Subject: Multi-position ladder for our tool-hire and DIY range

Hello,

Our customers are decorators and home owners with room for only one ladder. We want a multi-position ladder that leans against a wall, stands by itself with rungs on both sides, and makes a low trestle for a board. It must then pack small enough for a car. We expect to sell 20,000 a year.

As a leaning ladder it should be at least 4.2 m long, and standing by itself at least 2 m high. Packed, it has to stay within 1,450 x 650 x 400 mm, and one person must be able to carry it, so 18 kg at most. The base must be at least 500 mm wide.

It is for a 150 kg user, tools included, on any rung or in the middle of the board. At one and a half times that load we want no permanent set. Floors may be wet or polished, so please don't count on grip to hold the legs together.

One person, working alone, must be able to change its shape. Releasing an unloaded lock should take no more than 50 N of hand force.

We sell under EN 131. For you that fixes a rung spacing of 250 to 300 mm, a tread at least 20 mm deep and a clear width of at least 280 mm. The ladder will be used in the rain and kept in unheated sheds.

Our landed cost must stay under 85 euros. How and where it is made is up to you.

Regards,
Purchasing, ladders and access

---

## Why four sections

With the legs 17.5° off vertical, a 2 m stand needs legs of 2.0 / cos 17.5° = 2.1 m. The pack may be only 1.45 m long, so each leg must break once. That makes four sections. Three sections could reach 4.2 m, but they cannot give two equal legs of 2.1 m.

Telescoping legs are the real alternative. With eight rungs a leg they need a lock on both sides at each of seven joints: 28 locks, in tubes of many sizes. Four rigid sections need three pairs of hinges, so six locks, and at 85 euros that settles it.

Each section has four rungs at 280 mm, those beside a hinge 140 mm from its pivot, so the spacing runs on across the hinges. The pivots lie 33 mm off the rails' centre lines. Rails 60 mm deep therefore fold 6 mm apart, in a zigzag. The knee pivots lie outside the A and the apex pivot inside it.

## What slippery floors do to the hinges

A spreader would have to be unhooked for every other shape, so the apex lock alone holds the legs. Take 1,470 N on a top rung, 0.07 m from the apex in plan, with the feet 0.73 m out and no friction. The apex pair then carries 1,470 x (0.73 - 0.07) / 2 = 485 Nm, about 240 Nm a hinge.

The trestle is worse. Its feet stand 2.93 m apart, and a user in the middle gives 1,470 x 2.93 / 4 = 1,077 Nm, or 540 Nm a hinge. This case sizes the lock.

## A wide base on a narrow ladder

Straight rails 500 mm apart over the feet would stretch every rung to about 444 mm and raise its bending stress from 83 to 125 MPa. A stabiliser bar is one more thing to make and fix at each end. I bend the end sections' rails outward by 14° instead, on an 800 mm radius between the third and fourth rungs. The base becomes 564 mm wide while the rails stay 320 mm apart between centres.

The fourth rung now meets sloping rails, so it cannot pass squarely through them. It is mitred and riveted between steel brackets. Its rivets stand 11 mm off the rail, which keeps the leverage on the thin wall small.

A user at the very end of this rung still loads one bracket with 1,360 N along the rail, 339 N away from it and 442 N through its depth. The bracket's upper rivet is then pulled with (1,360 x 11 + 339 x 40) / 46.5 + 442 x 11 / 34 = 756 N, or about 1,140 N at one and a half times the load. The rail's wall alone would see 1,140 x 57 / 8 / (36 x 1.75² / 6) = 440 MPa, against a yield of 240. So a steel strip, 3 mm thick and 51 mm wide, lies behind the wall and takes the pull to the rail's narrow sides. It sees 1,140 x 51 / 4 / (32 x 3² / 6) = 303 MPa, against a yield of 355.

## Rails and rungs under 18 kg

Steel rails and rungs with walls of only 1 mm would bring the ladder to about 22 kg. Extruded 6061-T6 brings it to about 16.5 kg: 6 kg of rails, 3 kg of rungs and 7.5 kg of hinges and fittings.

The rail is a 60 x 25.5 mm box. Its narrow walls are 1.5 mm thick, and its wide ones 1.75 mm for the rivets to bear on. In the trestle, the first rivet row sees about 512,000 Nmm / 3,340 mm³ = 153 MPa, against a yield of 240. One and a half times the load makes it 230 MPa, only 4% below yield, so the load test must cover this row too.

The rung is 28 mm square, with tread walls of 2.5 mm and side walls of 1.3 mm, because the treads take the bending. At the A-frame's lean its modulus is about 1,300 mm³. A user in mid-span gives 1,470 x 294.5 / 4 / 1,300 = 83 MPa, near the 90 MPa or so that this alloy bears for many loads.

Welding the rungs would soften the alloy beside each joint. Fourteen rungs instead pass through both walls of each rail, are bulged on both sides of the inner wall and behind the outer one, and are rolled over outside. Red polypropylene caps cover the ends.

## A lock that seats without rattling

A plain bolt needs clearance in both members, and wear adds to it. I use a hardened C45 pawl with a 6° wedge. It seats without play in tapered slots in the outer member and has 0.06 mm a side in the inner disc's notch. Friction above tan 3° = 0.052 keeps it from being pushed out. Three notches lock the hinge at 180°, 105° and 35°.

The pawl goes 8 mm into a disc of 46 mm radius. In the trestle it carries 540 Nm / 0.042 m = 12.9 kN. Both inner shells together offer about 47 mm², so the notch bears 273 MPa. Die-cast aluminium yields at roughly 150 MPa and would need almost twice the bearing area inside the same narrow rail. Pressed 2 mm S355, yield 355 MPa, does it at low cost, though not at one and a half times the load.

One hinge design serves all six places, the middle pair turned over. Its shanks go 62 mm into the rails and are held by four 6 mm rivets in each member, so the four straight rails are alike.

## One pair of hands for two locks

The hinges of a pair are 320 mm apart, and one person frees them in turn, so a freed lock must stay free. The lever lifts the pawl 10 mm, which is 2 mm clear of the disc's rim. A sprung control plate then slides a tooth under it, 1.5 mm above the rim. When the section reaches the next notch while opening, the pawl pushes the tooth aside and drops in. When folding, the user goes slightly past the notch and comes back.

The pawl's spring presses with about 25 N at full lift. Through arms of 26 and 51 mm, that asks 25 x 26 / 51 = 13 N at the middle of the grip. The fork holds the pawl from both sides, so the grip stands up by about 18° or more as long as the pawl is out of its notch. The user can see an open lock.

## How 20,000 a year are made

- **Rails:** extruded, sawn, milled for the rungs, drilled for the rivets and powder coated. The flared ones are bent, with the rung holes kept clear of the bend.
- **Rungs:** extruded and sawn. Neighbouring walls stay within 2 to 1 in thickness.
- **Hinge shells:** blanked, drawn, pierced and trimmed, then zinc plated. Holes and notches are cut after forming, so they stay true.
- **Levers and brackets:** progressive dies.
- **Small flat parts:** blanked. The pawl is fine blanked, hardened and ground.
- **Pivots and lever pins:** cold headed with a shoulder, so that riveting does not clamp the joint.
- **Caps, grips and feet:** injection moulded.
- **Springs:** coiled from stainless wire.

Semi-tubular and blind rivets are bought.

## Building it up

Each inner member is staked shut round its control plate and spring. It is stacked with the pawl, its spring and the spring's seat between the outer shells, and the pivot is set. Lever, pin and grip follow.

The flared rails get their steel strips, slid in from the lower end, then their brackets and feet, and the bottom rungs go between them. The other rungs are put through each pair of rails and set, and the caps pressed in. Last, the hinge shanks slide into the rails and are riveted, one pair after another.

## Check against the brief

- **Leaning length, 4.2 m:** met, 4.75 m.
- **Standing height, 2 m:** met, 2.31 m.
- **Pack, 1,450 x 650 x 400 mm:** met, 1,304 x 564 x 321 mm with the knee levers standing up.
- **Mass, 18 kg:** met, about 16.5 kg.
- **Base, 500 mm:** met, 564 mm.
- **EN 131 sizes:** met. Spacing is 280 mm, the tread 28 mm and the clear width 288 mm at its narrowest, between the grips. The standard's load tests are still to be done.
- **150 kg:** to be tested. In the trestle on slippery feet I expect a local set of about 0.1° in the hinge. The inner member's four rivets would bear 505,000 / (4 x 24.8) / 21 = 242 MPa on the rail if they worked alone, where the worst of three would bear about 400. The close-fitting shank shares the load; the load test must show that it takes enough at one and a half times the load, when the rivets alone would bear 363 MPa against the rail's yield of 240. Unless a sum of the shank's share clears this, the rail needs thicker wide walls before release.
- **No set at 1.5 times the load:** missed. The trestle's notches then bear 273 x 1.5 = 410 MPa and the pawl's slots in the outer shells 12,900 x 1.5 / 40 = 484 MPa, both above yield. Before release the shells must go to dearer S500MC, yield 500 MPa, once drawing trials show that it takes their form. The slots then have only 3% in hand, and the softer pivot's tail bears as much, with half the pawl's force on 10 x 2 mm, so the load test must show that neither takes a set. C10C yields well below that, so the pivot also needs a stronger steel. The model still lacks the S500MC shells and this pivot.
- **Release, 50 N:** met by calculation, 13 N at mid-grip and 23 N at its near end. A pawl wedged tight by a heavy load is to be tested.
- **One-person use:** provided for by the hold-open plate; to be tested.
- **Rain and sheds:** zinc, powder coat, stainless springs and drained feet; to be tested.
- **85 euros:** not costed; quotes for parts, assembly and freight must settle it. One hinge for six places, pressed shells and unwelded rungs serve it.

Three weak spots remain. The bottom rung spans 338 mm and sees 96 MPa, above the 90 MPa or so for many loads. It needs thicker walls, not in the model yet, and it and its brackets go first into the cycle test, with the load off centre too. A locked hinge may have up to about 1.3° of free play, most of it in the rivet holes; setting trials must show that the rivets fill them. The apex closes its last half degree only with a knee folded, because the knee grips meet.

design.py (build123d, millimetres) builds the pieces and their assembly, and ends with product, the parts list, where each made piece names the folder of its shop programs. Its other words: bodies: what moves as one, the first standing still; joins: how the copies of a body hold; joints: a tree, each at 0 in the pose drawn; stops: copies that meet at the end of a range; loops: pins that close a linkage; followers: pushed along until they touch; springs: their two ends; order: each copy with the way it comes from, and how far; show: about six seconds of the product at work; set: formed after fitting; along: threaded on before the wire is fixed; carries: the load of its use; yearly: how many are made in a year; spec: the ratings, loads, sizes and flows of such a product. Part 1 of 2:

FILE: design.py
"""Four-section folding ladder, 4 x 4 rungs, standing as an A-frame."""
from math import asin, cos, degrees, radians, sin, tan

from build123d import *


# Sections: X runs down the rail from a pivot, Y through its depth, Z along the rungs.
LEAN = 17.5
PITCH = 280
RUNG_AT = [PITCH / 2 + k * PITCH for k in range(4)]
KNEE = 4 * PITCH
SPAN = 320  # between the rails' centres
RAIL_D, RAIL_T, RAIL_R = 60, 25.5, 4
WALL, RAIL_SIDE = 1.5, 1.75  # the rail's wide walls are thicker, for the rivets to bear on
FLUTE_AT, FLUTE_W, FLUTE_DEEP = 10.5, 4.5, 0.35
RAIL_START = 62
FLARE, FLARE_AT, FLARE_R, FLARE_RUN = 14, 845, 800, 402  # angle, corner below the knee, radius, corner to end

# Rungs and caps
RUNG, RUNG_R = 28, 5
TREAD_WALL, RUNG_SIDE = 2.5, 1.3  # the metal lies in the two tread faces, which take the bending
RUNG_HOLE = RUNG + 0.4
TREAD_COUNT, TREAD_PITCH, TREAD_W, TREAD_DEEP = 4, 4.5, 3, 0.4  # serrations on both tread faces
LIP, LIP_H = 31.5, 1.5  # the rung's end, rolled over under the cap
BULGE, COLLAR_H = 0.8, 4
FOLD = 0.9  # a bulge's hollow begins this far inside it
CAP, CAP_R, CAP_H, CAP_WALL, CAP_BORDER = 40, 13, 4.5, 2, 5
HOOK_L, HOOK_W, HOOK_T, BARB, TONGUE_T = 9, 12, 1.4, 0.6, 1.2

# Rivets: semi-tubular where they pass through a hollow, so that setting them does not crush it
RIVET, SHANK_HOLE, RIVET_HOLE = 6, 6.1, 6.2  # the rail's hole loses 0.12 to its powder coat
RIVET_ROWS, RIVET_OFF = (72, 110), 16
FOUR = [(x, y) for x in RIVET_ROWS for y in (RIVET_OFF, -RIVET_OFF)]  # +Y is the pivot's side
INNER_FOUR = [(-x, y) for x, y in FOUR]
RUNG_RIVET, RUNG_RIVET_HOLE = 5, 5.2
BLIND, BLIND_HOLE = 4.8, 5

# Hinge: the pivot is the origin, the outer member's shank points to +X, the inner one's to -X.
SHEET, BEND_R = 2, 2
OFFSET = 33  # pivot to the rail's centre line
PIVOT_HEAD = 20
JOURNAL, PIVOT, PIVOT_BORE, PIVOT_PLAY = 12, 10, 7, 0.1  # a shouldered rivet: its journal, and its hollow tail
SHANK_PLAY, SHANK_END, LEAD_IN = 0.3, 124, 2.5  # the shank is trimmed within its rounded end, which leads it into the rail
HALF, SHANK_D = (RAIL_T - SHANK_PLAY) / 2 - RAIL_SIDE, RAIL_D - 2 * WALL - SHANK_PLAY  # half a shank's thickness, and its depth
FRONT, BACK = -OFFSET + SHANK_D / 2, -OFFSET - SHANK_D / 2
DRAW_R, DRAW_OVER, SEAM = 4.5, 8, 0.1  # corner radius, trimming stock, rim short of the middle plane until the rivets draw it shut
COVER_R, COVER_FORM_R, COVER_SLANT = 47.5, 53, -102
NECK_AT, NECK_R, THROAT_R = 0, 8, 9  # the front wall runs on round the throat, and the neck blends into the cover
RING_IN, RING_OUT, RING_H, RING_RUN = 15, 31, 2.5, 4.5
DISC_R, DISC_HALF, DISC_SLANT = 46, HALF - SHEET - 0.35, -60
STEP_IN, STEP_OUT = 49.5, 54  # where the inner member swells to the shank's thickness
LOCKS = (0, 75, 180 - 2 * LEAN)  # folded from straight: ladder, trestle, A-frame
OVERRUN = 1.2  # the heel stops the hinge this far past straight, so that the pawl can reach its notch

# Pawl: a wedge, too slender to be pushed out, that its spring seats in slots and notches of the same taper
PAWL_WAY, NOTCH_R, STROKE = -37, 38, 10
PAWL_T, PAWL_L, PAWL_HALF = 6, 10, 15
WEDGE, NOTCH_GAP = 6, 0.06  # the wedge's angle, all on its +Y side, and the notch's allowance a side
PAWL_BACK = NOTCH_R + PAWL_L
SLOT_END = PAWL_BACK + STROKE + 1
SPRING_AT, SEAT_AT, SEAT_TENON, STAKE = 49, 73, 3, 0.6
LEG_END = SEAT_AT - STROKE  # always beyond the slot's end
PAWL_SPRING = dict(wire=1, outer=10, active_coils=8, free_length=31, fitted_length=SEAT_AT - SPRING_AT)

# Control plate, inside the inner member: a tooth covers each notch once the pawl is out
PLATE_T, PLATE_R, TOOTH_R, PLATE_SWING, PLATE_BACK = 1.5, 37, COVER_R, 8, 1.5
SLIT, SLIT_END = PLATE_T + 0.7, -30
WINDOW_WAY, WINDOW_AT, WINDOW_W, TONGUE_L = 200, 23, 9, 7
STOP_W, STOP_T, STOP_TENON = 14, 3, 5
PLATE_SPRING = dict(wire=0.6, outer=6.5, active_coils=8, free_length=23, fitted_length=16)
WINDOW_END = PLATE_SPRING["fitted_length"] / 2

# Release lever and grip
LEVER_T, LEVER_R = 3, 3
PIN_AT, PIN_D, PIN_TAIL = (24, -49), 5, 4  # on the shells' flat, over 1.5 d from their back edge
CHEEK_IN = HALF + 0.5
CHEEK_OUT = CHEEK_IN + LEVER_T
CHEEK_FROM, CHEEK_TO, FORK_W, FORK_FLOOR, NOSE_AT, NOSE_R = 27, 51, 7, -7.5, -2.5, 3
CHEEK_HEEL = (16, -58)
FINGER_W, FINGER_TIP = 6, 3  # the fork's rear prong
GRIP_FROM, GRIP_TO, GRIP_HALF, GRIP_WALL, GRIP_SKIRT = 52, 98, 16, 2, 10
RIBS, RIBS_AT, RIB_PITCH, RIB_W, RIB_H = 3, 76, 8, 3, 0.6
GRIP_BAND, SNAP_AT, SNAP_HOLE, HANDLE_END = 20, 80, 5, 92
GRIP_FACE, GRIP_IN = -OFFSET - RAIL_D / 2 - 1.2, RAIL_T / 2 + 0.8  # off the rail, so that the wedge can seat deeper as it wears
HANDLE_IN = GRIP_FACE - GRIP_WALL
HANDLE_OUT = HANDLE_IN - LEVER_T
HANDLE_HALF = CHEEK_IN - LEVER_R

# Bottom rung's bracket, and foot
EAR_W, EAR_H, EAR_HOLE_AT = 28, 20, 11  # the rung hangs close to the rail, so that it has little leverage on the wall
END_GAP = 1.3  # the rung's end stays clear of the bracket's bends
EAR_IN = RUNG / 2 + 0.3
TAB_FROM, TAB_TO, TAB_W = 18, 40, 34
BRACKET_HOLES = (-6.5, 29)  # the first takes the pull, high up behind the rung's end
STRIP_T, STRIP_L, STRIP_W = 3, 73, RAIL_D - 2 * RAIL_R - 1  # on the flat of the rail's wall, inside
SLEEVE, FOOT_WALL, SOLE_H, SOLE_R = 35, 2.5, 20, 45
TOE, TOE_AT, TOE_R = 3.5, 9, 100
SOLE_T, POCKETS, POCKET_PITCH, POCKET_W = 5, 5, 11.4, 7
FOOT_PLATE_T = 2
GROOVES, GROOVE_ARC, DRAIN = 7, 72, 3
FOOT_RIVET_AT = -18

# Places worked out from the sizes
PAWL = Rot(0, 0, PAWL_WAY)
WINDOW = Rot(0, 0, WINDOW_WAY) * Pos(WINDOW_AT, 0)
STOP = WINDOW * Pos(0, -WINDOW_END - STOP_T / 2)
FLARED = Pos(FLARE_AT, 0) * Rot(0, -FLARE, 0)
RAIL_END = FLARED * Pos(FLARE_RUN, 0)
FOOT = RAIL_END * Pos(FOOT_PLATE_T, 0)
BRACKET_AT = (RUNG_AT[3] - FLARE_AT - (RAIL_T / 2 + EAR_HOLE_AT) * sin(radians(FLARE))) / cos(radians(FLARE))
BRACKET = FLARED * Pos(BRACKET_AT, 0, -RAIL_T / 2) * Rot(180, 0, 0)
BOTTOM_PIN = SPAN / 2 + (BRACKET * Pos(0, 0, EAR_HOLE_AT)).position.Z
BOTTOM_END = BOTTOM_PIN + (EAR_HOLE_AT - SHEET - END_GAP) / cos(radians(FLARE))
SOLE = Pos(SOLE_H, 0) * Rot(0, FLARE, 0) * Pos(-SOLE_R, 0)  # the sole's axis lies level
HEIGHT = (KNEE + (FOOT * SOLE).position.X) * cos(radians(LEAN)) - OFFSET * sin(radians(LEAN)) + SOLE_R
COVER_WALL, DISC_WALL = radians(COVER_SLANT), radians(DISC_SLANT + OVERRUN)  # the heel lies where these two walls cross
COVER_HEEL = ((COVER_FORM_R - SHEET) * sin(DISC_WALL) - DISC_R * sin(COVER_WALL)) / sin(DISC_WALL - COVER_WALL) + 0.05
BORE = RUNG_HOLE / 2 - TREAD_WALL  # half the rung's mouth, between its treads
HOOK_FACE, CAP_ROOF, BARB_AT = BORE - 0.2, CAP_H - CAP_WALL, -RAIL_SIDE - FOLD - 0.15
ARM = Vector(NOTCH_R - NOSE_R, NOSE_AT) - Vector(PIN_AT).rotate(Axis.Z, -PAWL_WAY)  # lever pin to the fork's nose

LEVER_SWING, LEVER_RIDING = (degrees(asin((ARM.X + lift) / ARM.length) - asin(ARM.X / ARM.length)) for lift in (STROKE, DISC_R - NOTCH_R + 0.1))


def rounded(corners):
    """A flat face through corners (x, y) or (x, y, radius)."""
    with BuildSketch(mode=Mode.PRIVATE) as flat:
        Polygon(*[c[:2] for c in corners], align=None)
        for x, y, radius in (c for c in corners if len(c) == 3):
            fillet(flat.vertices().sort_by_distance((x, y, 0))[0], radius)
    face = flat.face()
    return face if face.normal_at().Z > 0 else -face


def both_sides(half):
    """An outline's corners on +Y, followed by their mirror images."""
    return [*half, *[(x, -y, *radius) for x, y, *radius in reversed(half)]]


def square(size, mode=Mode.ADD):
    """The rung's rounded square at another size."""
    return RectangleRounded(size, size, RUNG_R + (size - RUNG) / 2, mode=mode)


def rung_bore(size, mode=Mode.ADD):
    """The hollow of a rung of that outside size."""
    return RectangleRounded(size - 2 * TREAD_WALL, size - 2 * RUNG_SIDE, RUNG_R - RUNG_SIDE + (size - RUNG) / 2, mode=mode)


def rail_section():
    with BuildSketch(mode=Mode.PRIVATE) as section:
        RectangleRounded(RAIL_D, RAIL_T, RAIL_R)
        RectangleRounded(RAIL_D - 2 * WALL, RAIL_T - 2 * RAIL_SIDE, RAIL_R - WALL, mode=Mode.SUBTRACT)
        for turn in (0, 180):
            with Locations(Rot(0, 0, turn) * Pos(0, -RAIL_T / 2)), GridLocations(2 * FLUTE_AT, 0, 2, 1):
                Trapezoid(FLUTE_W, FLUTE_DEEP, 30, align=(Align.CENTER, Align.MIN), mode=Mode.SUBTRACT)
    return section.face()


def rung_section():
    with BuildSketch(mode=Mode.PRIVATE) as section:
        square(RUNG)
        rung_bore(RUNG, Mode.SUBTRACT)
        with PolarLocations(RUNG / 2, 2), GridLocations(0, TREAD_PITCH, 1, TREAD_COUNT):
            Polygon((0, TREAD_W / 2), (-TREAD_DEEP, 0), (0, -TREAD_W / 2), align=None, mode=Mode.SUBTRACT)
    return section.face()


def rail_openings(rungs, rivets):
    with BuildSketch(mode=Mode.PRIVATE) as openings:
        with Locations(*[(x, 0) for x in rungs]):
            square(RUNG_HOLE)
        with Locations(*rivets):
            Circle(RIVET_HOLE / 2)
    return openings.sketch


def make_straight_rail():
    """Alike at both ends, so it serves all four places."""
    with BuildPart() as rail:
        with BuildSketch(Plane.YZ.offset(RAIL_START)):
            add(rail_section())
        extrude(amount=KNEE - 2 * RAIL_START)
        extrude(rail_openings(RUNG_AT, FOUR + [(KNEE + x, y) for x, y in INNER_FOUR]), RAIL_T, both=True, mode=Mode.SUBTRACT)
    return rail.part


def make_flared_rail():
    with BuildPart() as rail:
        with BuildLine():
            FilletPolyline((RAIL_START, 0, 0), FLARED.position, RAIL_END.position, radius=FLARE_R)
        with BuildSketch(Plane.YZ.offset(RAIL_START)):
            add(rail_section())
        sweep()
        extrude(rail_openings(RUNG_AT[:3], FOUR), RAIL_T, both=True, mode=Mode.SUBTRACT)
        with Locations(*[BRACKET * Pos(x, 0) for x in BRACKET_HOLES]):
            Cylinder(BLIND_HOLE / 2, 4 * WALL, mode=Mode.SUBTRACT)
        with Locations(FOOT * Pos(FOOT_RIVET_AT, 0) * Rot(90, 0, 0)):
            Cylinder(BLIND_HOLE / 2, 2 * RAIL_D, mode=Mode.SUBTRACT)
    return rail.part


def make_rung():
    """As set: expanded into each rail's holes, bulged out before and between the rail's walls, and rolled over outside."""
    inner, outer, swell = (SPAN - RAIL_T) / 2, (SPAN + RAIL_T) / 2, RUNG_HOLE + 2 * BULGE
    collar, belly = (inner - COLLAR_H, inner), (inner + RAIL_SIDE, outer - RAIL_SIDE)
    with BuildPart() as rung:
        extrude(rung_section(), collar[0], dir=(0, 0, 1))
        for size, start, end in ((swell, *collar), (RUNG_HOLE, inner, outer), (swell, *belly), (LIP, outer, outer + LIP_H)):
            with BuildSketch(Plane.XY.offset(start)):
                square(size)
                rung_bore(RUNG_HOLE, Mode.SUBTRACT)
            extrude(amount=end - start)
        collar_back = rung.faces().filter_by(Plane.XY).filter_by_position(Axis.Z, collar[0], collar[0] + 1).sort_by(SortBy.AREA)[-1]
        chamfer(collar_back.outer_wire().edges(), 0.75 * BULGE)
        fillet(rung.faces().sort_by(Axis.Z)[-1].outer_wire().edges(), 1)
        for start, end in (collar, belly):
            with BuildPart(mode=Mode.SUBTRACT) as fold:
                with BuildSketch(Plane.XY.offset(start + FOLD)):
                    rung_bore(swell)
                extrude(amount=end - start - 2 * FOLD)
                chamfer(fold.edges().filter_by(Plane.XY), 0.3)
        mirror(about=Plane.XY)
    return rung.part


def make_bottom_rung():
    """Its ends are mitred to the flare."""
    with BuildPart() as rung:
        extrude(rung_section(), BOTTOM_END + RUNG, both=True)
        for turn in (0, 180):
            split(bisect_by=Plane(Rot(turn, 0, 0) * Pos(0, 0, BOTTOM_END) * Rot(0, -FLARE, 0)), keep=Keep.BOTTOM)
        with Locations(*[Pos(0, 0, z) * Rot(90, 0, 0) for z in (BOTTOM_PIN, -BOTTOM_PIN)]):
            Cylinder(RUNG_RIVET_HOLE / 2, 2 * RUNG, mode=Mode.SUBTRACT)
    return rung.part


def cap_notches():
    """A notch in the skirt before each hook: it frees the barb in the mould, and takes a blade to lift the cap."""
    with BuildPart(mode=Mode.PRIVATE) as notch:
        with BuildSketch(Plane.YZ.offset(HOOK_FACE - 0.1).shift_origin((HOOK_FACE - 0.1, 0, CAP_ROOF))):
            Rectangle(HOOK_W, CAP_ROOF - BARB_AT, align=(Align.CENTER, Align.MAX))
        extrude(amount=CAP, taper=-0.6)
    return [notch.part, notch.part.rotate(Axis.Z, 180)]


def make_cap():
    """Stands on the rail's outer face, z = 0; two tongues round the rung's corners centre it both ways, and two hooks snap into the rung's belly."""
    back, tip = HOOK_FACE - HOOK_T, CAP_ROOF - HOOK_L
    with BuildPart() as cap:
        with BuildSketch():
            RectangleRounded(CAP, CAP, CAP_R)
        extrude(amount=CAP_H, taper=3)
        fillet(cap.edges().group_by(Axis.Z)[-1], 2)
        with BuildSketch(Plane.XY.offset(CAP_H)):
            RectangleRounded(CAP - 2 * CAP_BORDER, CAP - 2 * CAP_BORDER, CAP_R - CAP_BORDER)
        extrude(amount=-0.4, taper=30, mode=Mode.SUBTRACT)
        with BuildSketch():
            RectangleRounded(CAP - 2 * CAP_WALL, CAP - 2 * CAP_WALL, CAP_R - CAP_WALL)
        extrude(amount=CAP_ROOF, taper=3, mode=Mode.SUBTRACT)
        with BuildPart():  # tongues
            for size, taper, mode in ((RUNG_HOLE - 0.1, 0.6, Mode.ADD), (RUNG_HOLE - 2 * TONGUE_T, -0.6, Mode.SUBTRACT)):
                with BuildSketch(Plane.XY.offset(CAP_ROOF)):
                    rung_bore(size)
                extrude(amount=-HOOK_L, taper=taper, mode=mode)
            with BuildSketch(Plane.XY.offset(CAP_ROOF)):
                Rectangle(CAP, HOOK_W + 4)
            extrude(amount=-HOOK_L, taper=-0.6, mode=Mode.SUBTRACT)
        fillet(cap.edges().filter_by_position(Axis.Z, CAP_ROOF - 0.1, CAP_ROOF + 0.01).filter_by(Plane.XY), 0.5)
        add(cap_notches(), mode=Mode.SUBTRACT)
        with BuildPart(mode=Mode.PRIVATE) as hook:
            with BuildSketch(Plane.XZ):
                add(rounded([(back - 1, CAP_ROOF + 0.5), (back - 1, CAP_ROOF), (back, CAP_ROOF, 0.6), (back + 0.2, tip), (HOOK_FACE - 0.2, tip),
                             (BORE + BARB, BARB_AT - 0.5), (BORE + BARB, BARB_AT), (HOOK_FACE, BARB_AT + 0.1), (HOOK_FACE, CAP_ROOF + 0.5)]))
            extrude(amount=HOOK_W / 2, both=True)
            draft(hook.faces().filter_by(Plane.XZ), Plane.XY.offset(CAP_ROOF), -1)
        with PolarLocations(0, 2):
            add(hook.part)
    return cap.part


def pan(radius, slant, end, throat_r, crown):
    """The solid form of a hinge shell: disc and shank, under a turned crown line (r, z)."""
    touch = Vector(radius, 0).rotate(Axis.Z, slant)
    knuckle = ((radius**2 - BACK * touch.Y) / touch.X, BACK)
    far = end * (SHANK_END + LEAD_IN)
    with BuildPart(mode=Mode.PRIVATE) as form:
        with BuildSketch(Plane.XY.offset(-DRAW_OVER)) as plan:
            add(rounded([(0, FRONT), (far, FRONT, DRAW_R + 2), (far, BACK, DRAW_R + 2), (*knuckle, 15), (touch.X, touch.Y)]))
            with Locations(Rot(0, 0, slant)):
                Circle(radius)
            fillet(plan.vertices().sort_by_distance((end * radius, FRONT, 0))[0], throat_r)
        extrude(amount=DRAW_OVER + 2 * HALF)
        with BuildSketch(Plane.XZ):
            add(rounded([(0, -DRAW_OVER), (2 * SHANK_END, -DRAW_OVER), (2 * SHANK_END, HALF), *crown]))
        revolve(axis=Axis.Z, mode=Mode.INTERSECT)
        walls = [f for f in form.faces() if abs(f.normal_at().Z) < 0.01]
        fillet([e for f in walls for e in f.edges() if e.bounding_box().min.Z > 0], DRAW_R)
    return form.part


def outer_form():
    top = HALF + RING_H
    ring = [(RING_OUT, HALF, 3), (RING_OUT - RING_RUN, top, 8), (RING_IN + RING_RUN, top, 8), (RING_IN, HALF, 3), (0, HALF)]
    return pan(COVER_FORM_R, COVER_SLANT, 1, THROAT_R, ring)


def inner_form():
    return pan(DISC_R, DISC_SLANT, -1, 15, [(STEP_OUT, HALF, 6), (STEP_IN, DISC_HALF, 3), (0, DISC_HALF)])


def hollow(form):
    return offset(form, -SHEET, openings=form.faces().sort_by(Axis.Z)[0], mode=Mode.PRIVATE)


def flank(radius):
    """The point at that radius on the seated pawl's sloping flank."""
    return radius, PAWL_T / 2 - (PAWL_BACK - radius) * tan(radians(WEDGE))


def wedge_opening(*mouth):
    """A notch or slot: the wedge's flanks, from a round root that the wedge never reaches to the mouth's corners."""
    return rounded([(NOTCH_R - 3, -PAWL_T / 2, 2.2), (*flank(NOTCH_R - 3), 2.2), *mouth])


def outer_openings(pivot):
    with BuildSketch(mode=Mode.PRIVATE) as openings:
        Circle((pivot + PIVOT_PLAY) / 2)
        with Locations(*[(x, y - OFFSET) for x, y in FOUR]):
            Circle(SHANK_HOLE / 2)
        with Locations(PIN_AT):
            Circle((PIN_D + 0.2) / 2)
        with Locations(PAWL):
            add(wedge_opening(flank(PAWL_BACK + 2), (SLOT_END, flank(PAWL_BACK + 2)[1], 1), (SLOT_END, -PAWL_T / 2, 1)))
        with Locations(PAWL * Pos(SEAT_AT + SEAT_TENON / 2, 0)):
            Rectangle(SEAT_TENON + 0.2, SHEET + 0.2)
    return openings.sketch


def inner_openings():
    with BuildSketch(mode=Mode.PRIVATE) as openings:
        Circle((JOURNAL + PIVOT_PLAY) / 2)
        with Locations(*[(x, y - OFFSET) for x, y in INNER_FOUR]):
            Circle(SHANK_HOLE / 2)
        with Locations(STOP):
            Rectangle(STOP_TENON + 0.2, STOP_T + 0.2)
    return openings.sketch


def make_outer_shell(pivot=JOURNAL):
    """Cover disc with a ring bead; the heel of its back wall stops the hinge just past straight."""
    with BuildPart() as shell:
        add(hollow(outer_form()))
        with BuildSketch(Plane.XY.offset(SEAM)) as outline:
            Circle(COVER_R)
            Polygon((COVER_HEEL, NECK_AT), (COVER_HEEL, BACK - 5), (SHANK_END, BACK - 5), (SHANK_END, NECK_AT), align=None)
            fillet(outline.vertices().sort_by_distance((COVER_R, NECK_AT))[0], NECK_R)
        extrude(amount=2 * HALF, mode=Mode.INTERSECT)
        extrude(outer_openings(pivot), 2 * HALF, mode=Mode.SUBTRACT)
    return shell.part


def make_inner_shell():
    """Half of the hollow, notched disc; its rim stands back to let the control plate's teeth out."""
    with BuildPart() as shell:
        add(hollow(inner_form()))
        with BuildSketch(Plane.XZ):
            Polygon((-SHANK_END, SEAM), (SLIT_END - SLIT, SEAM), (SLIT_END, SLIT / 2), (COVER_R, SLIT / 2), (COVER_R, 2 * HALF), (-SHANK_END, 2 * HALF), align=None)
        extrude(amount=SHANK_END, both=True, mode=Mode.INTERSECT)
        with BuildSketch():
            add(inner_openings())
            with Locations(*[PAWL * Rot(0, 0, fold) for fold in LOCKS]):
                add(offset(wedge_opening(flank(COVER_R), (COVER_R, -PAWL_T / 2)), NOTCH_GAP, mode=Mode.PRIVATE))
        extrude(amount=2 * HALF, mode=Mode.SUBTRACT)
    return shell.part


def make_outer_shell_mate():
    return mirror(make_outer_shell(PIVOT), Plane.XY)


def make_inner_shell_mate():
    return mirror(make_inner_shell(), Plane.XY)

def pivot_profile(tail):
    """(r, z) from the head's top round the tail into its hollow. The shoulder takes the riveting, and leaves the inner member free."""
    shoulder, bore = SHEET - HALF, PIVOT_BORE / 2
    head = [(0, HALF + 2.5), (JOURNAL / 2, HALF + 2.5), (PIVOT_HEAD / 2, HALF + 1), (PIVOT_HEAD / 2, HALF)]
    journal = [(JOURNAL / 2, HALF), (JOURNAL / 2, shoulder + 0.3), (JOURNAL / 2 - 0.3, shoulder), (PIVOT / 2, shoulder)]
    return [*head, *journal, *tail, (bore, 0.5 - HALF), (0, shoulder)]


def make_pivot():
    """As set, its tail rolled over."""
    rim, top = 0.75 * PIVOT, -HALF - 2
    with BuildPart() as pivot:
        with BuildSketch(Plane.XZ):
            add(rounded(pivot_profile([(PIVOT / 2, -HALF), (rim, -HALF), (rim, top, 1.8), (PIVOT_BORE / 2, top, 1.8)])))
        revolve(axis=Axis.Z)
    return pivot.part

def plate_of(outline, thickness):
    with BuildPart() as plate:
        extrude(outline, thickness / 2, both=True)
    return plate.part


def pawl_outline():
    """Its ends run in the slots. Two legs beside the spring keep it between the shells, and end its lift on the seat."""
    outside, inside = HALF - SHEET - 0.3, PAWL_SPRING["outer"] / 2 + 0.3
    return both_sides([(NOTCH_R, PAWL_HALF, 1), (PAWL_BACK, PAWL_HALF, 1), (PAWL_BACK, outside, 0.5),
                       (LEG_END, outside, 1), (LEG_END, inside, 1), (SPRING_AT, inside, 0.5)])


def make_pawl():
    with BuildPart() as pawl:
        extrude(rounded(pawl_outline()), PAWL_T / 2, both=True)
        with BuildSketch(Plane.XZ):
            add(rounded([(NOTCH_R, -PAWL_T), (LEG_END, -PAWL_T), flank(LEG_END), flank(NOTCH_R)]))
        extrude(amount=PAWL_HALF, both=True, mode=Mode.INTERSECT)
    return pawl.part


def tenon(start, width, face, staked):
    """Corners of a tenon through a shell whose outside is at y = face: with its staked head, or as blanked."""
    root, end = face - SHEET, start + width
    if not staked:
        top = face + STAKE * (1 + 2 * STAKE / width)
        return [(start, root), (start, top, 0.4), (end, top, 0.4), (end, root)]
    return [(start, root), (start, face), (start - STAKE, face), (start - STAKE, face + STAKE, 0.4),
            (end + STAKE, face + STAKE, 0.4), (end + STAKE, face), (end, face), (end, root)]


def spring_seat_outline(staked=True):
    """Staked through both outer shells, just before the rail's mouth, it holds them together; its tongue guides the pawl's spring."""
    guide = PAWL_SPRING["outer"] / 2 - PAWL_SPRING["wire"] - 0.4
    return both_sides([(LEG_END + 0.5, guide, 2), (SEAT_AT, guide), *tenon(SEAT_AT, SEAT_TENON, HALF, staked), (SEAT_AT + 2 * SEAT_TENON, HALF - SHEET, 1)])


def make_spring_seat():
    return plate_of(rounded(spring_seat_outline()), SHEET)


def plate_stop_outline(staked=True):
    """Staked through both inner shells, it holds them together, seats the control plate's spring and ends the plate's swing both ways."""
    inside = DISC_HALF - SHEET
    return both_sides([(-STOP_W / 2, inside, 0.5), *tenon(-STOP_TENON / 2, STOP_TENON, DISC_HALF, staked), (STOP_W / 2, inside, 0.5)])


def make_plate_stop():
    return plate_of(rounded(plate_stop_outline()), STOP_T)


def control_plate_face():
    """Drawn as the seated pawl holds it, against its spring. Each tooth has one steep flank and one ramp."""
    side, wide = -PAWL_T / 2, STOP_W / 2 + 0.9
    with BuildSketch(mode=Mode.PRIVATE) as plate:
        Circle(PLATE_R)
        with BuildSketch(mode=Mode.PRIVATE) as tooth:
            Polygon((PLATE_R - 5, side), (PLATE_R - 15, side - 17), (DISC_R - 5.5, side - 17), (TOOTH_R - 1, side - 7), (TOOTH_R + 1, side), align=None)
            Circle(TOOTH_R, mode=Mode.INTERSECT)
        for fold in LOCKS:
            add(tooth.sketch, rotation=PAWL_WAY + fold)
        Circle((JOURNAL + 0.2) / 2, mode=Mode.SUBTRACT)
        with Locations(WINDOW):  # room for the spring
            Rectangle(WINDOW_W, 2 * WINDOW_END, mode=Mode.SUBTRACT)
        ends = ((PLATE_BACK, wide, STOP_T / 2), (PLATE_BACK, -wide, STOP_T / 2), (-PLATE_SWING, -wide, -STOP_T / 2), (-PLATE_SWING, wide, -STOP_T / 2))
        Polygon(*[(Rot(0, 0, turn) * STOP * Pos(x, y)).position for turn, x, y in ends], align=None, mode=Mode.SUBTRACT)  # and for the stop
        with Locations(WINDOW * Pos(0, WINDOW_END) * Rot(0, 0, 90)):
            SlotOverall(2 * TONGUE_L, 4)
    return plate.face()


def make_control_plate():
    return plate_of(control_plate_face(), PLATE_T)


def make_spring(sizes):
    with BuildPart() as spring:
        with BuildSketch():
            Circle(sizes["outer"] / 2)
            Circle(sizes["outer"] / 2 - sizes["wire"], mode=Mode.SUBTRACT)
        extrude(amount=sizes["fitted_length"])
    return spring.part


def make_pawl_spring():
    return make_spring(PAWL_SPRING)


def make_plate_spring():
    return make_spring(PLATE_SPRING)


def cheek_outline():
    """One side of the lever. Its fork has a nose before the pawl's end and a finger behind it, so the grip stands up as long as the pawl is out."""
    root, tip, behind = HANDLE_IN + LEVER_R, NOSE_AT + NOSE_R, PAWL_BACK - 0.3
    finger = [(behind + FINGER_W + 3, -13, 4), (behind + FINGER_W, FINGER_TIP, 2.5), (behind, FINGER_TIP, 2.5), (behind + 2.8, FORK_FLOOR, 2)]
    nose = [(NOTCH_R, FORK_FLOOR, 2), (NOTCH_R, tip, NOSE_R), (NOTCH_R - FORK_W, tip, NOSE_R), (NOTCH_R - FORK_W, -17, 8)]
    fork = [(*tuple(Vector(x, y).rotate(Axis.Z, PAWL_WAY))[:2], radius) for x, y, radius in finger + nose]
    return [(CHEEK_TO, root), (CHEEK_TO, root + 3, 3), *fork, (*CHEEK_HEEL, 6), (CHEEK_FROM, root + 1.5), (CHEEK_FROM, root)]


def handle_outline():
    return both_sides([(CHEEK_FROM, HANDLE_HALF), (HANDLE_END, HANDLE_HALF, 4)])


def channel_bends(half_width, thickness, inside):
    """Section of the two bends of a channel whose underside is y = 0."""
    radius = inside + thickness
    with BuildSketch(mode=Mode.PRIVATE) as bends:
        with Locations((half_width, radius)):
            Circle(radius)
            Circle(inside, mode=Mode.SUBTRACT)
            Rectangle(radius, radius, align=(Align.MIN, Align.MAX), mode=Mode.INTERSECT)
        mirror(about=Plane.YZ)
    return bends.sketch


def make_lever():
    with BuildPart() as lever:
        with BuildSketch(Plane.XZ.offset(-HANDLE_IN)):
            add(rounded(handle_outline()))
            with Locations((SNAP_AT, 0)):
                Circle(SNAP_HOLE / 2, mode=Mode.SUBTRACT)
        extrude(amount=LEVER_T)
        with BuildSketch(Plane((CHEEK_TO, HANDLE_OUT, 0), x_dir=(0, 0, 1), z_dir=(-1, 0, 0))):
            add(channel_bends(HANDLE_HALF, LEVER_T, LEVER_R))
        extrude(amount=CHEEK_TO - CHEEK_FROM, dir=(-1, 0, 0))
        for z, hole in ((CHEEK_IN, PIN_D), (-CHEEK_OUT, PIN_TAIL)):
            with BuildSketch(Plane.XY.offset(z)):
                add(rounded(cheek_outline()))
                with Locations(PIN_AT):
                    Circle((hole + 0.2) / 2, mode=Mode.SUBTRACT)
            extrude(amount=LEVER_T)
    return lever.part


def lever_pin_profile():
    """(r, z) from the head's top to the shoulder, which keeps the lever's cheeks apart."""
    return [(0, CHEEK_OUT + 1.6), (3, CHEEK_OUT + 1.6), (4, CHEEK_OUT + 0.8), (4, CHEEK_OUT), (PIN_D / 2, CHEEK_OUT), (PIN_D / 2, -CHEEK_IN), (PIN_TAIL / 2, -CHEEK_IN)]


def make_lever_pin():
    tail = [(PIN_TAIL / 2, -CHEEK_OUT), (3.2, -CHEEK_OUT), (3.2, -CHEEK_OUT - 0.7), (2.4, -CHEEK_OUT - 1.4), (0, -CHEEK_OUT - 1.4)]
    with BuildPart() as pin:
        with BuildSketch(Plane.XZ):
            add(rounded(lever_pin_profile() + tail))
        revolve(axis=Axis.Z)
    return pin.part


def grip_slot():
    """The room for the handle, from the grip's mouth through its band."""
    with BuildPart(mode=Mode.PRIVATE) as slot:
        with BuildSketch(Plane.YZ.offset(GRIP_FROM + GRIP_BAND).shift_origin((GRIP_FROM + GRIP_BAND, HANDLE_OUT, 0))):
            Rectangle(LEVER_T + 0.15, 2 * HANDLE_HALF + 0.3, align=(Align.MIN, Align.CENTER))
        extrude(amount=-GRIP_BAND, taper=-0.5)
    return slot.part


def grip_rim():
    """The edge of the grip's skirts, from its tip over the lobe to its mouth."""
    rim = GRIP_FACE + 3
    return [(GRIP_TO - 4, GRIP_FACE), (SNAP_AT + 5, rim + 6, 6), (SNAP_AT - 5, rim, 4), (GRIP_FROM + 4, rim, 2), (GRIP_FROM + 1.5, GRIP_FACE)]


def grip_channel():
    """The room for the rail, between the grip's skirts."""
    with BuildPart(mode=Mode.PRIVATE) as channel:
        with BuildSketch(Plane.XZ.offset(-GRIP_FACE).shift_origin((SNAP_AT, GRIP_FACE, 0))):
            Rectangle(2 * GRIP_TO, 2 * GRIP_IN)
        extrude(amount=-GRIP_SKIRT, taper=-1)
    return channel.part


def grip_pocket():
    """Open toward the rail, behind the band and on both sides of it."""
    band, side = GRIP_FROM + GRIP_BAND, HANDLE_HALF + 1.7
    return rounded(both_sides([(band, side), (GRIP_FROM + GRIP_WALL, side), (GRIP_FROM + GRIP_WALL, GRIP_IN - 0.3), (GRIP_TO - GRIP_WALL - 0.2, GRIP_IN - 0.3, 3)]))


def make_grip():
    """A ribbed paddle with a band round the handle, a nub that snaps into its hole, and two lobes beside the rail."""
    back, top = HANDLE_OUT - GRIP_WALL - 0.4, GRIP_FACE + GRIP_SKIRT
    with BuildPart() as grip:
        with BuildSketch(Plane.XZ.offset(-top)):
            add(rounded(both_sides([(GRIP_FROM, GRIP_HALF, 2), (GRIP_TO, GRIP_HALF, 5)])))
        extrude(amount=top - back, taper=1)
        fillet(grip.edges().group_by(Axis.Y)[0], 1.5)
        with BuildSketch():
            add(rounded([(GRIP_FROM, back), (GRIP_TO, back), (GRIP_TO, GRIP_FACE), *grip_rim(), (GRIP_FROM, GRIP_FACE)]))
        extrude(amount=2 * GRIP_HALF, both=True, mode=Mode.INTERSECT)
        with BuildSketch(Plane.XZ.offset(-back)), Locations((RIBS_AT, 0)), GridLocations(RIB_PITCH, 0, RIBS, 1):
            SlotOverall(2 * GRIP_HALF - 8, RIB_W, rotation=90)
        extrude(amount=RIB_H, taper=40)
        add(grip_channel(), mode=Mode.SUBTRACT)
        with BuildSketch(Plane.XZ.offset(-HANDLE_OUT)):
            add(grip_pocket())
        extrude(amount=-LEVER_T - GRIP_WALL, taper=-1, mode=Mode.SUBTRACT)
        add(grip_slot(), mode=Mode.SUBTRACT)
        with BuildSketch():  # nub
            Polygon((SNAP_AT - 1.8, HANDLE_OUT), (SNAP_AT + 2.1, HANDLE_OUT), (SNAP_AT + 2.1, HANDLE_OUT + 0.8), (SNAP_AT + 1, HANDLE_OUT + 0.8), align=None)
        extrude(amount=1.2, both=True)
    return grip.part


def bracket_outline():
    neck, ear = EAR_IN - BEND_R, EAR_W / 2
    return both_sides([(-ear, neck), (TAB_FROM, neck, 2), (TAB_FROM, TAB_W / 2, 2), (TAB_TO, TAB_W / 2, 3)])


def ear_outline():
    root = SHEET + BEND_R
    return [(EAR_W / 2, root), (EAR_W / 2, EAR_H, 10), (-EAR_W / 2, EAR_H, 10), (-EAR_W / 2, root)]


def make_bracket():
    """Lies on the rail's inner face, z = 0, with an ear on each side of the bottom rung."""
    with BuildPart() as bracket:
        with BuildSketch():
            add(rounded(bracket_outline()))
            with Locations(*[(x, 0) for x in BRACKET_HOLES]):
                Circle(BLIND_HOLE / 2, mode=Mode.SUBTRACT)
        extrude(amount=SHEET)
        with BuildSketch(Plane.YZ):
            add(channel_bends(EAR_IN - BEND_R, SHEET, BEND_R))
        extrude(amount=EAR_W / 2, both=True)
        with BuildSketch(Plane.XZ.offset(EAR_IN), Plane.XZ.offset(-EAR_IN - SHEET)):
            add(rounded(ear_outline()))
            with Locations((0, EAR_HOLE_AT)):
                Circle(RUNG_RIVET_HOLE / 2, mode=Mode.SUBTRACT)
        extrude(amount=SHEET)
    return bracket.part


def backing_strip_face():
    """Lies inside the rail, behind the bracket's holes, and takes the rivets' pull to the rail's narrow walls."""
    with BuildSketch(mode=Mode.PRIVATE) as strip:
        RectangleRounded(STRIP_L, STRIP_W, 2)
        with GridLocations(BRACKET_HOLES[1] - BRACKET_HOLES[0], 0, 2, 1):
            Circle(BLIND_HOLE / 2, mode=Mode.SUBTRACT)
    return strip.face()


def make_backing_strip():
    return plate_of(backing_strip_face(), STRIP_T)


def above_sole(radius):
    """All that lies over a round sole of that radius."""
    with BuildPart(mode=Mode.PRIVATE) as room:
        with BuildSketch(SOLE):
            Circle(radius)
            with Locations((radius / 2, 0)):
                Rectangle(200, 200, align=(Align.MAX, Align.CENTER))
        extrude(amount=100, both=True)
    return room.part


def foot_plate_face():
    """Lies under the rail's sawn end and spreads its load over the foot's ribs; it drains into each pocket."""
    with BuildSketch(mode=Mode.PRIVATE) as plate:
        RectangleRounded(RAIL_D - 0.4, RAIL_T - 0.4, RAIL_R)
        with GridLocations(POCKET_PITCH, 0, POCKETS, 1):
            Circle(DRAIN / 2, mode=Mode.SUBTRACT)
    return plate.face()


def make_foot_plate():
    return plate_of(foot_plate_face(), FOOT_PLATE_T)


def make_foot():
    """A boot over the rail's end; the foot plate lies on x = 0. The round sole lies level, and spreads to a toe on the outer side."""
    side = RAIL_T / 2 + FOOT_WALL
    with BuildPart() as foot:
        with BuildSketch(Plane.YZ.offset(-SLEEVE)):
            RectangleRounded(RAIL_D + 2 * FOOT_WALL, 2 * side, RAIL_R + FOOT_WALL)
        extrude(amount=SLEEVE + 2 * SOLE_H, taper=-0.6)
        with BuildPart():  # toe
            with BuildSketch(Plane.XZ):
                Polygon((TOE_AT - 7, side - 1), (TOE_AT, side + TOE), (2 * SOLE_H, side + TOE + 0.3), (2 * SOLE_H, side - 1), align=None)
            revolve(axis=Axis((0, 0, side + TOE - TOE_R), (1, 0, 0)))
            with Locations((0, 0, side - 3)):
                Box(200, RAIL_D + 2, 20, align=(Align.CENTER, Align.CENTER, Align.MIN), mode=Mode.INTERSECT)
        add(above_sole(SOLE_R), mode=Mode.INTERSECT)
        with BuildSketch(Plane.YZ):
            RectangleRounded(RAIL_D, RAIL_T, RAIL_R)
        extrude(amount=-SLEEVE, taper=-0.5, mode=Mode.SUBTRACT)
        with BuildPart(mode=Mode.SUBTRACT):  # pockets between ribs keep the walls even
            with BuildSketch(Plane.YZ), GridLocations(POCKET_PITCH, 0, POCKETS, 1):
                RectangleRounded(POCKET_W, RAIL_T - 2 * RAIL_SIDE, 2)
            extrude(amount=SOLE_H, taper=1)
            add(above_sole(SOLE_R - SOLE_T), mode=Mode.INTERSECT)
        with BuildSketch(SOLE), PolarLocations(SOLE_R, GROOVES, -GROOVE_ARC / 2, GROOVE_ARC, endpoint=True):  # tread
            Polygon((-1.2, 0), (0.5, -2.2), (0.5, 2.2), align=None)
        extrude(amount=RAIL_T + TOE, both=True, mode=Mode.SUBTRACT)
        with BuildSketch(Plane.YZ), GridLocations(POCKET_PITCH, 0, POCKETS, 1):  # drains
            Circle(DRAIN / 2)
        extrude(amount=2 * SOLE_H, mode=Mode.SUBTRACT)
        with Locations(Pos(FOOT_RIVET_AT, 0) * Rot(90, 0, 0)):
            Cylinder(BLIND_HOLE / 2, 2 * RAIL_D, mode=Mode.SUBTRACT)
    return foot.part


def make_rivet(d, grip):
    """Semi-tubular rivet as set: its oval head on z = 0, its hollow tail rolled over on z = -grip."""
    with BuildPart() as rivet:
        with BuildSketch(Plane.XZ):
            with BuildLine():
                shank = Polyline((0.875 * d, 0.08 * d), (0.875 * d, 0), (d / 2, 0), (d / 2, -grip), (0.75 * d, -grip))
                bore = Polyline((0, 0.3 * d), (0, 0.3 * d - grip), (0.35 * d, 0.1 * d - grip), (0.35 * d, -grip))
                TangentArc(bore @ 0, shank @ 0, tangent=(1, 0))
                TangentArc(bore @ 1, shank @ 1, tangent=(0, -1))
            make_face()
        revolve(axis=Axis.Z)
    return rivet.part


def make_blind_rivet(grip):
    """As set, with its head on z = 0."""
    r = BLIND / 2
    with BuildPart() as rivet:
        with BuildSketch(Plane.XZ):
            add(rounded([(1.3, 1.3), (3, 1.1), (4.5, 0.4), (4.5, 0), (r, 0), (r, -grip), (r + 0.9, -grip), (r + 0.9, -grip - 1.5), (r, -grip - 3), (0, -grip - 3), (0, 0), (1.3, 0)]))
        revolve(axis=Axis.Z)
    return rivet.part


# The four sections and their fittings, in the product's frame
front_top = Pos(0, 0, HEIGHT) * Rot(-90, 0, 0) * Rot(0, 0, 90 + LEAN) * Pos(0, OFFSET)
rear_top = Rot(0, 0, 180) * front_top
tops = [front_top, rear_top]
legs = [top * Pos(KNEE, 0) for top in tops]
across = [Pos(0, 0, SPAN / 2), Pos(0, 0, -SPAN / 2)]
flared = [leg * Rot(turn, 0, 0) * across[0] for leg in legs for turn in (0, 180)]
straight_rails = [top * side for top in tops for side in across]
rungs = [section * Pos(x, 0) for section, count in ((legs[0], 3), (front_top, 4), (rear_top, 4), (legs[1], 3)) for x in RUNG_AT[:count]]
pivots = [legs[0] * Pos(0, OFFSET), front_top * Pos(0, -OFFSET) * Rot(180, 0, 0), legs[1] * Pos(0, OFFSET)]
outers = [pivot * side for pivot in pivots for side in across]
inners = [place * Rot(0, 0, -LOCKS[2] * (k in (2, 3))) for k, place in enumerate(outers)]
ON_EDGE = Rot(90, 0, 0)
RIVET_HEAD = ON_EDGE * Pos(0, 0, RAIL_T / 2)  # all rail rivets are set from the same side
PAWL_COIL = PAWL * Pos(SPRING_AT, 0) * Rot(0, 90, 0)
PLATE_COIL = WINDOW * Pos(0, -WINDOW_END) * Rot(-90, 0, 0)
EAR_GRIP, BRACKET_GRIP, FOOT_GRIP = 2 * (EAR_IN + SHEET), SHEET + RAIL_SIDE + STRIP_T, FOOT_WALL + WALL

if __name__ == "__main__":
    straight_rail, flared_rail = make_straight_rail(), make_flared_rail()
    rung, bottom_rung, cap, bracket = make_rung(), make_bottom_rung(), make_cap(), make_bracket()
    foot, foot_plate, backing_strip = make_foot(), make_foot_plate(), make_backing_strip()
    outer_shell, outer_mate, inner_shell, inner_mate = make_outer_shell(), make_outer_shell_mate(), make_inner_shell(), make_inner_shell_mate()
    pivot_rivet, pawl, pawl_spring, spring_seat = make_pivot(), make_pawl(), make_pawl_spring(), make_spring_seat()
    control_plate, plate_spring, plate_stop = make_control_plate(), make_plate_spring(), make_plate_stop()
    lever, lever_pin, grip = make_lever(), make_lever_pin(), make_grip()
    rail_rivet, rung_rivet = make_rivet(RIVET, RAIL_T), make_rivet(RUNG_RIVET, EAR_GRIP)
    bracket_rivet, foot_rivet = make_blind_rivet(BRACKET_GRIP), make_blind_rivet(FOOT_GRIP)
    assembly = Compound(children=[
        *[place * flared_rail for place in flared],  # Flared rail
        *[place * straight_rail for place in straight_rails],  # Straight rail
        *[place * rung for place in rungs],  # Rung
        *[place * Rot(turn, 0, 0) * Pos(0, 0, (SPAN + RAIL_T) / 2) * cap for place in rungs for turn in (0, 180)],  # Cap
        *[place * Pos(RUNG_AT[3], 0) * bottom_rung for place in legs],  # Bottom rung
        *[place * BRACKET * Pos(sum(BRACKET_HOLES) / 2, 0, -RAIL_SIDE - STRIP_T / 2) * backing_strip for place in flared],  # Backing strip
        *[place * BRACKET * bracket for place in flared],  # Bracket
        *[place * BRACKET * Pos(x, 0, SHEET) * bracket_rivet for place in flared for x in BRACKET_HOLES],  # Bracket rivet
        *[place * BRACKET * Pos(0, -EAR_GRIP / 2, EAR_HOLE_AT) * ON_EDGE * rung_rivet for place in flared],  # Rung rivet
        *[place * FOOT * foot for place in flared],  # Foot
        *[place * RAIL_END * Plane.YZ.offset(FOOT_PLATE_T / 2).location * foot_plate for place in flared],  # Foot plate
        *[place * FOOT * Rot(turn, 0, 0) * Pos(FOOT_RIVET_AT, 0, RAIL_D / 2 + FOOT_WALL) * foot_rivet for place in flared for turn in (90, -90)],  # Foot rivet
        *[place * outer_shell for place in outers],  # Outer shell
        *[place * outer_mate for place in outers],  # Outer shell mate
        *[place * inner_shell for place in inners],  # Inner shell
        *[place * inner_mate for place in inners],  # Inner shell mate
        *[place * pivot_rivet for place in outers],  # Pivot
        *[place * PAWL * Rot(-90, 0, 0) * pawl for place in outers],  # Pawl
        *[place * PAWL_COIL * pawl_spring for place in outers],  # Pawl spring
        *[place * PAWL * ON_EDGE * spring_seat for place in outers],  # Spring seat
        *[place * control_plate for place in inners],  # Control plate
        *[place * PLATE_COIL * plate_spring for place in inners],  # Plate spring
        *[place * STOP * ON_EDGE * plate_stop for place in inners],  # Plate stop
        *[place * lever for place in outers],  # Lever
        *[place * Pos(PIN_AT) * lever_pin for place in outers],  # Lever pin
        *[place * grip for place in outers],  # Grip
        *[Pos((place * Pos(x, y - OFFSET)).position) * RIVET_HEAD * rail_rivet for place in outers for x, y in FOUR],  # Rail rivet
        *[Pos((place * Pos(x, y - OFFSET)).position) * RIVET_HEAD * rail_rivet for place in inners for x, y in INNER_FOUR],  # Rail rivet
    ])

HINGES = range(1, 7)  # 1, 2: front knee; 3, 4: apex; 5, 6: rear knee
OUTER_ON = dict(zip(HINGES, ["front leg"] * 2 + ["front top"] * 2 + ["rear leg"] * 2))
INNER_ON = dict(zip(HINGES, ["front top"] * 2 + ["rear top"] * 4))
RUNGS_OF = {"front leg": range(1, 4), "front top": range(4, 8), "rear top": range(8, 12), "rear leg": range(12, 15)}
RAILS_OF = {"front leg": ["Flared rail-1", "Flared rail-2"], "front top": ["Straight rail-1", "Straight rail-2"],
            "rear top": ["Straight rail-3", "Straight rail-4"], "rear leg": ["Flared rail-3", "Flared rail-4"]}
LEGS = {"front leg": 1, "rear leg": 2}


def copies(name, numbers):
    return [f"{name}-{n}" for n in numbers]


def pairs(numbers):
    return [2 * n - k for n in numbers for k in (1, 0)]

def of_hinge(k, *names):
    return [f"{name}-{k}" for name in names]


def outer_rivets(k):
    return copies("Rail rivet", range(4 * k - 3, 4 * k + 1))


def inner_rivets(k):
    return copies("Rail rivet", range(21 + 4 * k, 25 + 4 * k))


def point(place, x=0, y=0, z=0):
    return list((place * Pos(x, y, z)).position)


def way(place, x=0, y=0, z=0):
    return list((place * Pos(x, y, z)).position - place.position)


def put(names, direction, travel):
    return {"put": names, "from": direction, "travel": travel}


def section_copies(body):
    names = RAILS_OF[body] + copies("Rung", RUNGS_OF[body]) + copies("Cap", pairs(RUNGS_OF[body]))
    if body in LEGS:
        sides = pairs([LEGS[body]])
        names += [f"Bottom rung-{LEGS[body]}", *copies("Bracket", sides), *copies("Rung rivet", sides), *copies("Foot", sides), *copies("Foot plate", sides)]
        names += copies("Backing strip", sides) + copies("Bracket rivet", pairs(sides)) + copies("Foot rivet", pairs(sides))
    for k in HINGES:
        if OUTER_ON[k] == body:
            names += of_hinge(k, "Outer shell", "Outer shell mate", "Pivot", "Spring seat", "Pawl spring") + outer_rivets(k)
        if INNER_ON[k] == body:
            names += of_hinge(k, "Inner shell", "Inner shell mate", "Plate stop", "Plate spring") + inner_rivets(k)
    return names

def lock_joints(k):
    outer, inner = outers[k - 1], inners[k - 1]
    return [{"name": f"lever {k}", "type": "hinge", "on": OUTER_ON[k], "moves": f"lever {k}", "at": point(outer, *PIN_AT), "axis": way(outer, z=-1),
             "range": [0, LEVER_SWING], "holds_by": "hand"},
            {"name": f"pawl {k}", "type": "slide", "on": OUTER_ON[k], "moves": f"pawl {k}", "at": point(outer * PAWL, NOTCH_R), "axis": way(outer * PAWL, x=1),
             "range": [0, STROKE]},
            {"name": f"plate {k}", "type": "hinge", "on": INNER_ON[k], "moves": f"plate {k}", "at": point(inner), "axis": way(inner, z=1),
             "range": [0, PLATE_SWING]}]


def levers(angle, *hinges):
    return {f"lever {k}": angle for k in hinges}


def fold_joint(name, on, moves, k, sense, span, first=()):
    return {"name": name, "type": "hinge", "on": on, "moves": moves, "at": point(pivots[k // 2]), "axis": way(pivots[k // 2], z=sense), "range": span,
            "after": levers(LEVER_SWING, k, k + 1) | dict(first), "holds_by": of_hinge(k, "Pawl", "Inner shell"), "lifted": True}


def hinge_groups(k):
    """The inner member is closed by staking its stop. The rest is stacked on the upturned pivot; each spring's seat is staked in before the spring."""
    place = outers[k - 1]
    up, down = way(place, z=1), way(place, z=-1)
    inner = ["Plate stop", "Control plate", "Plate spring", "Inner shell"]
    return [{"group": f"inner member {k}", "steps": [{"put": of_hinge(k, "Inner shell mate")}, *[put(of_hinge(k, name), up, 40) for name in inner]]},
            {"group": f"hinge {k}", "steps": [
                {"put": of_hinge(k, "Outer shell")}, put(of_hinge(k, "Spring seat"), down, 40), put(of_hinge(k, "Pivot"), up, 40),
                put([f"@inner member {k}"], down, 40), put(of_hinge(k, "Pawl"), down, 40),
                {"put": of_hinge(k, "Pawl spring"), "path": [way(place * PAWL, y=10), way(place, z=-40)]}, put(of_hinge(k, "Outer shell mate"), down, 40),
                put(of_hinge(k, "Lever"), way(place * PAWL, y=-1), 70), put(of_hinge(k, "Lever pin"), up, 40), put(of_hinge(k, "Grip"), way(place, x=1), 90)]}]


def section_group(body, place):
    """Rungs go through both rails and are set; a leg's rails first get their strips, brackets and feet."""
    left, right = RAILS_OF[body]
    groups, steps = [], [{"put": [left]}, put([right], way(place, z=-1), 50)]
    if body in LEGS:
        sides = pairs([LEGS[body]])
        for n in sides:
            inward, down = way(flared[n - 1] * BRACKET, z=1), flared[n - 1] * FOOT
            groups.append({"group": f"boot {n}", "steps": [{"put": [f"Foot-{n}"]}, put([f"Foot plate-{n}"], way(down, x=-1), 50)]})
            groups.append({"group": f"stile {n}", "steps": [
                {"put": [f"Flared rail-{n}"]}, put([f"Backing strip-{n}"], way(down, x=1), FLARE_RUN),
                put([f"Bracket-{n}"], inward, 30), put(copies("Bracket rivet", pairs([n])), inward, 40),
                put([f"@boot {n}"], way(down, x=1), 50),
                put([f"Foot rivet-{2 * n - 1}"], way(down, y=-1), 20), put([f"Foot rivet-{2 * n}"], way(down, y=1), 20)]})
        steps = [{"put": [f"@stile {sides[0]}"]}, put([f"Bottom rung-{LEGS[body]}"], way(place, z=-1), 50), put([f"@stile {sides[1]}"], way(place, z=-1), 50),
                 *[put([f"Rung rivet-{n}"], way(flared[n - 1], y=1), 60) for n in sides]]
    caps = pairs(RUNGS_OF[body])
    steps += [put(copies("Rung", RUNGS_OF[body]), way(place, z=1), SPAN + 2 * RAIL_T),
              put(copies("Cap", caps[::2]), way(place, z=1), 20), put(copies("Cap", caps[1::2]), way(place, z=-1), 20)]
    return [*groups, {"group": body, "steps": steps}]


def riveted(rivets, *hinges):
    return [put(rivets(k), [0, -1, 0], 40) for k in hinges]


def semi_tubular(d, grip):
    return {"bought": f"semi-tubular rivet {d} x {grip + 0.6 * d:.0f}, oval head, zinc-plated steel", "finish": ZINC, "material": "steel", "set": True}


def made(folder, material, finish, **more):
    return {"folder": folder, "material": material, "finish": finish, **more}


ALLOY = "aluminium 6061-T6"
STEEL = "structural steel S355"  # as cold-forming strip S355MC, which bends at one thickness
ZINC, BLACK, RED = "zinc steel", "#262628 paint", "#e8231a plastic"
product = {
    "name": "Four-section folding ladder",
    "yearly": 20000,
    "pieces": {
        "Flared rail": made("flared_rail", ALLOY, BLACK),
        "Straight rail": made("straight_rail", ALLOY, BLACK),
        "Rung": made("rung", ALLOY, "aluminium", set=True),
        "Bottom rung": made("bottom_rung", ALLOY, "aluminium"),
        "Cap": made("cap", "PP", RED),
        "Backing strip": made("backing_strip", STEEL, ZINC),
        "Bracket": made("bracket", STEEL, ZINC),
        "Foot": made("foot", "TPE", "black rubber"),
        "Foot plate": made("foot_plate", "aluminium 5052-H32", "aluminium"),
        "Outer shell": made("outer_shell", STEEL, ZINC),
        "Outer shell mate": made("outer_shell_mate", STEEL, ZINC),
        "Inner shell": made("inner_shell", STEEL, ZINC),
        "Inner shell mate": made("inner_shell_mate", STEEL, ZINC),
        "Pivot": made("pivot", "cold-heading steel C10C", ZINC, set=True),
        "Pawl": made("pawl", "steel C45", ZINC),
        "Pawl spring": made("pawl_spring", "stainless steel 304", "stainless steel"),
        "Spring seat": made("spring_seat", STEEL, ZINC, set=True),
        "Control plate": made("control_plate", STEEL, ZINC),
        "Plate spring": made("plate_spring", "stainless steel 304", "stainless steel"),
        "Plate stop": made("plate_stop", STEEL, ZINC, set=True),
        "Lever": made("lever", STEEL, ZINC),
        "Lever pin": made("lever_pin", "cold-heading steel C10C", ZINC, set=True),
        "Grip": made("grip", "PP", RED),
        "Rail rivet": semi_tubular(RIVET, RAIL_T),
        "Rung rivet": semi_tubular(RUNG_RIVET, EAR_GRIP),
        "Bracket rivet": {"bought": "blind rivet ISO 15979 4.8 x 12, zinc-plated steel", "finish": ZINC, "material": "steel", "set": True},
        "Foot rivet": {"bought": "blind rivet ISO 15977 4.8 x 10, aluminium", "finish": "aluminium", "material": "aluminium", "set": True},
    },
    "bodies": {**{body: section_copies(body) for body in RUNGS_OF},
               **{f"lever {k}": of_hinge(k, "Lever", "Lever pin", "Grip") for k in HINGES},
               **{f"pawl {k}": of_hinge(k, "Pawl") for k in HINGES},
               **{f"plate {k}": of_hinge(k, "Control plate") for k in HINGES}},
    "joins": [*[[f"Rung-{n}", rail, "stake"] for body, numbers in RUNGS_OF.items() for n in numbers for rail in RAILS_OF[body]],
              *[[f"Cap-{n}", f"Rung-{(n + 1) // 2}", "snap"] for n in range(1, 2 * len(rungs) + 1)],
              *[[*of_hinge(k, "Plate stop", shell), "stake"] for k in HINGES for shell in ("Inner shell", "Inner shell mate")],
              *[[*of_hinge(k, "Spring seat", shell), "stake"] for k in HINGES for shell in ("Outer shell", "Outer shell mate")],
              *[[*of_hinge(k, "Pivot", "Outer shell mate"), "stake"] for k in HINGES],
              *[[*of_hinge(k, "Lever pin", "Lever"), "stake"] for k in HINGES],
              *[[*of_hinge(k, "Grip", "Lever"), "snap"] for k in HINGES]],
    "joints": [fold_joint("front knee", "front leg", "front top", 1, -1, [-OVERRUN, 180]),
               # The apex shuts flat once a knee is folded; with both straight, their grips meet half a degree sooner.
               fold_joint("apex", "front top", "rear top", 3, 1, [-2 * LEAN, LOCKS[2] + OVERRUN], levers(LEVER_SWING, 5, 6) | {"rear knee": 180}),
               fold_joint("rear knee", "rear top", "rear leg", 5, 1, [-OVERRUN, 180]),
               *[joint for k in HINGES for joint in lock_joints(k)]],
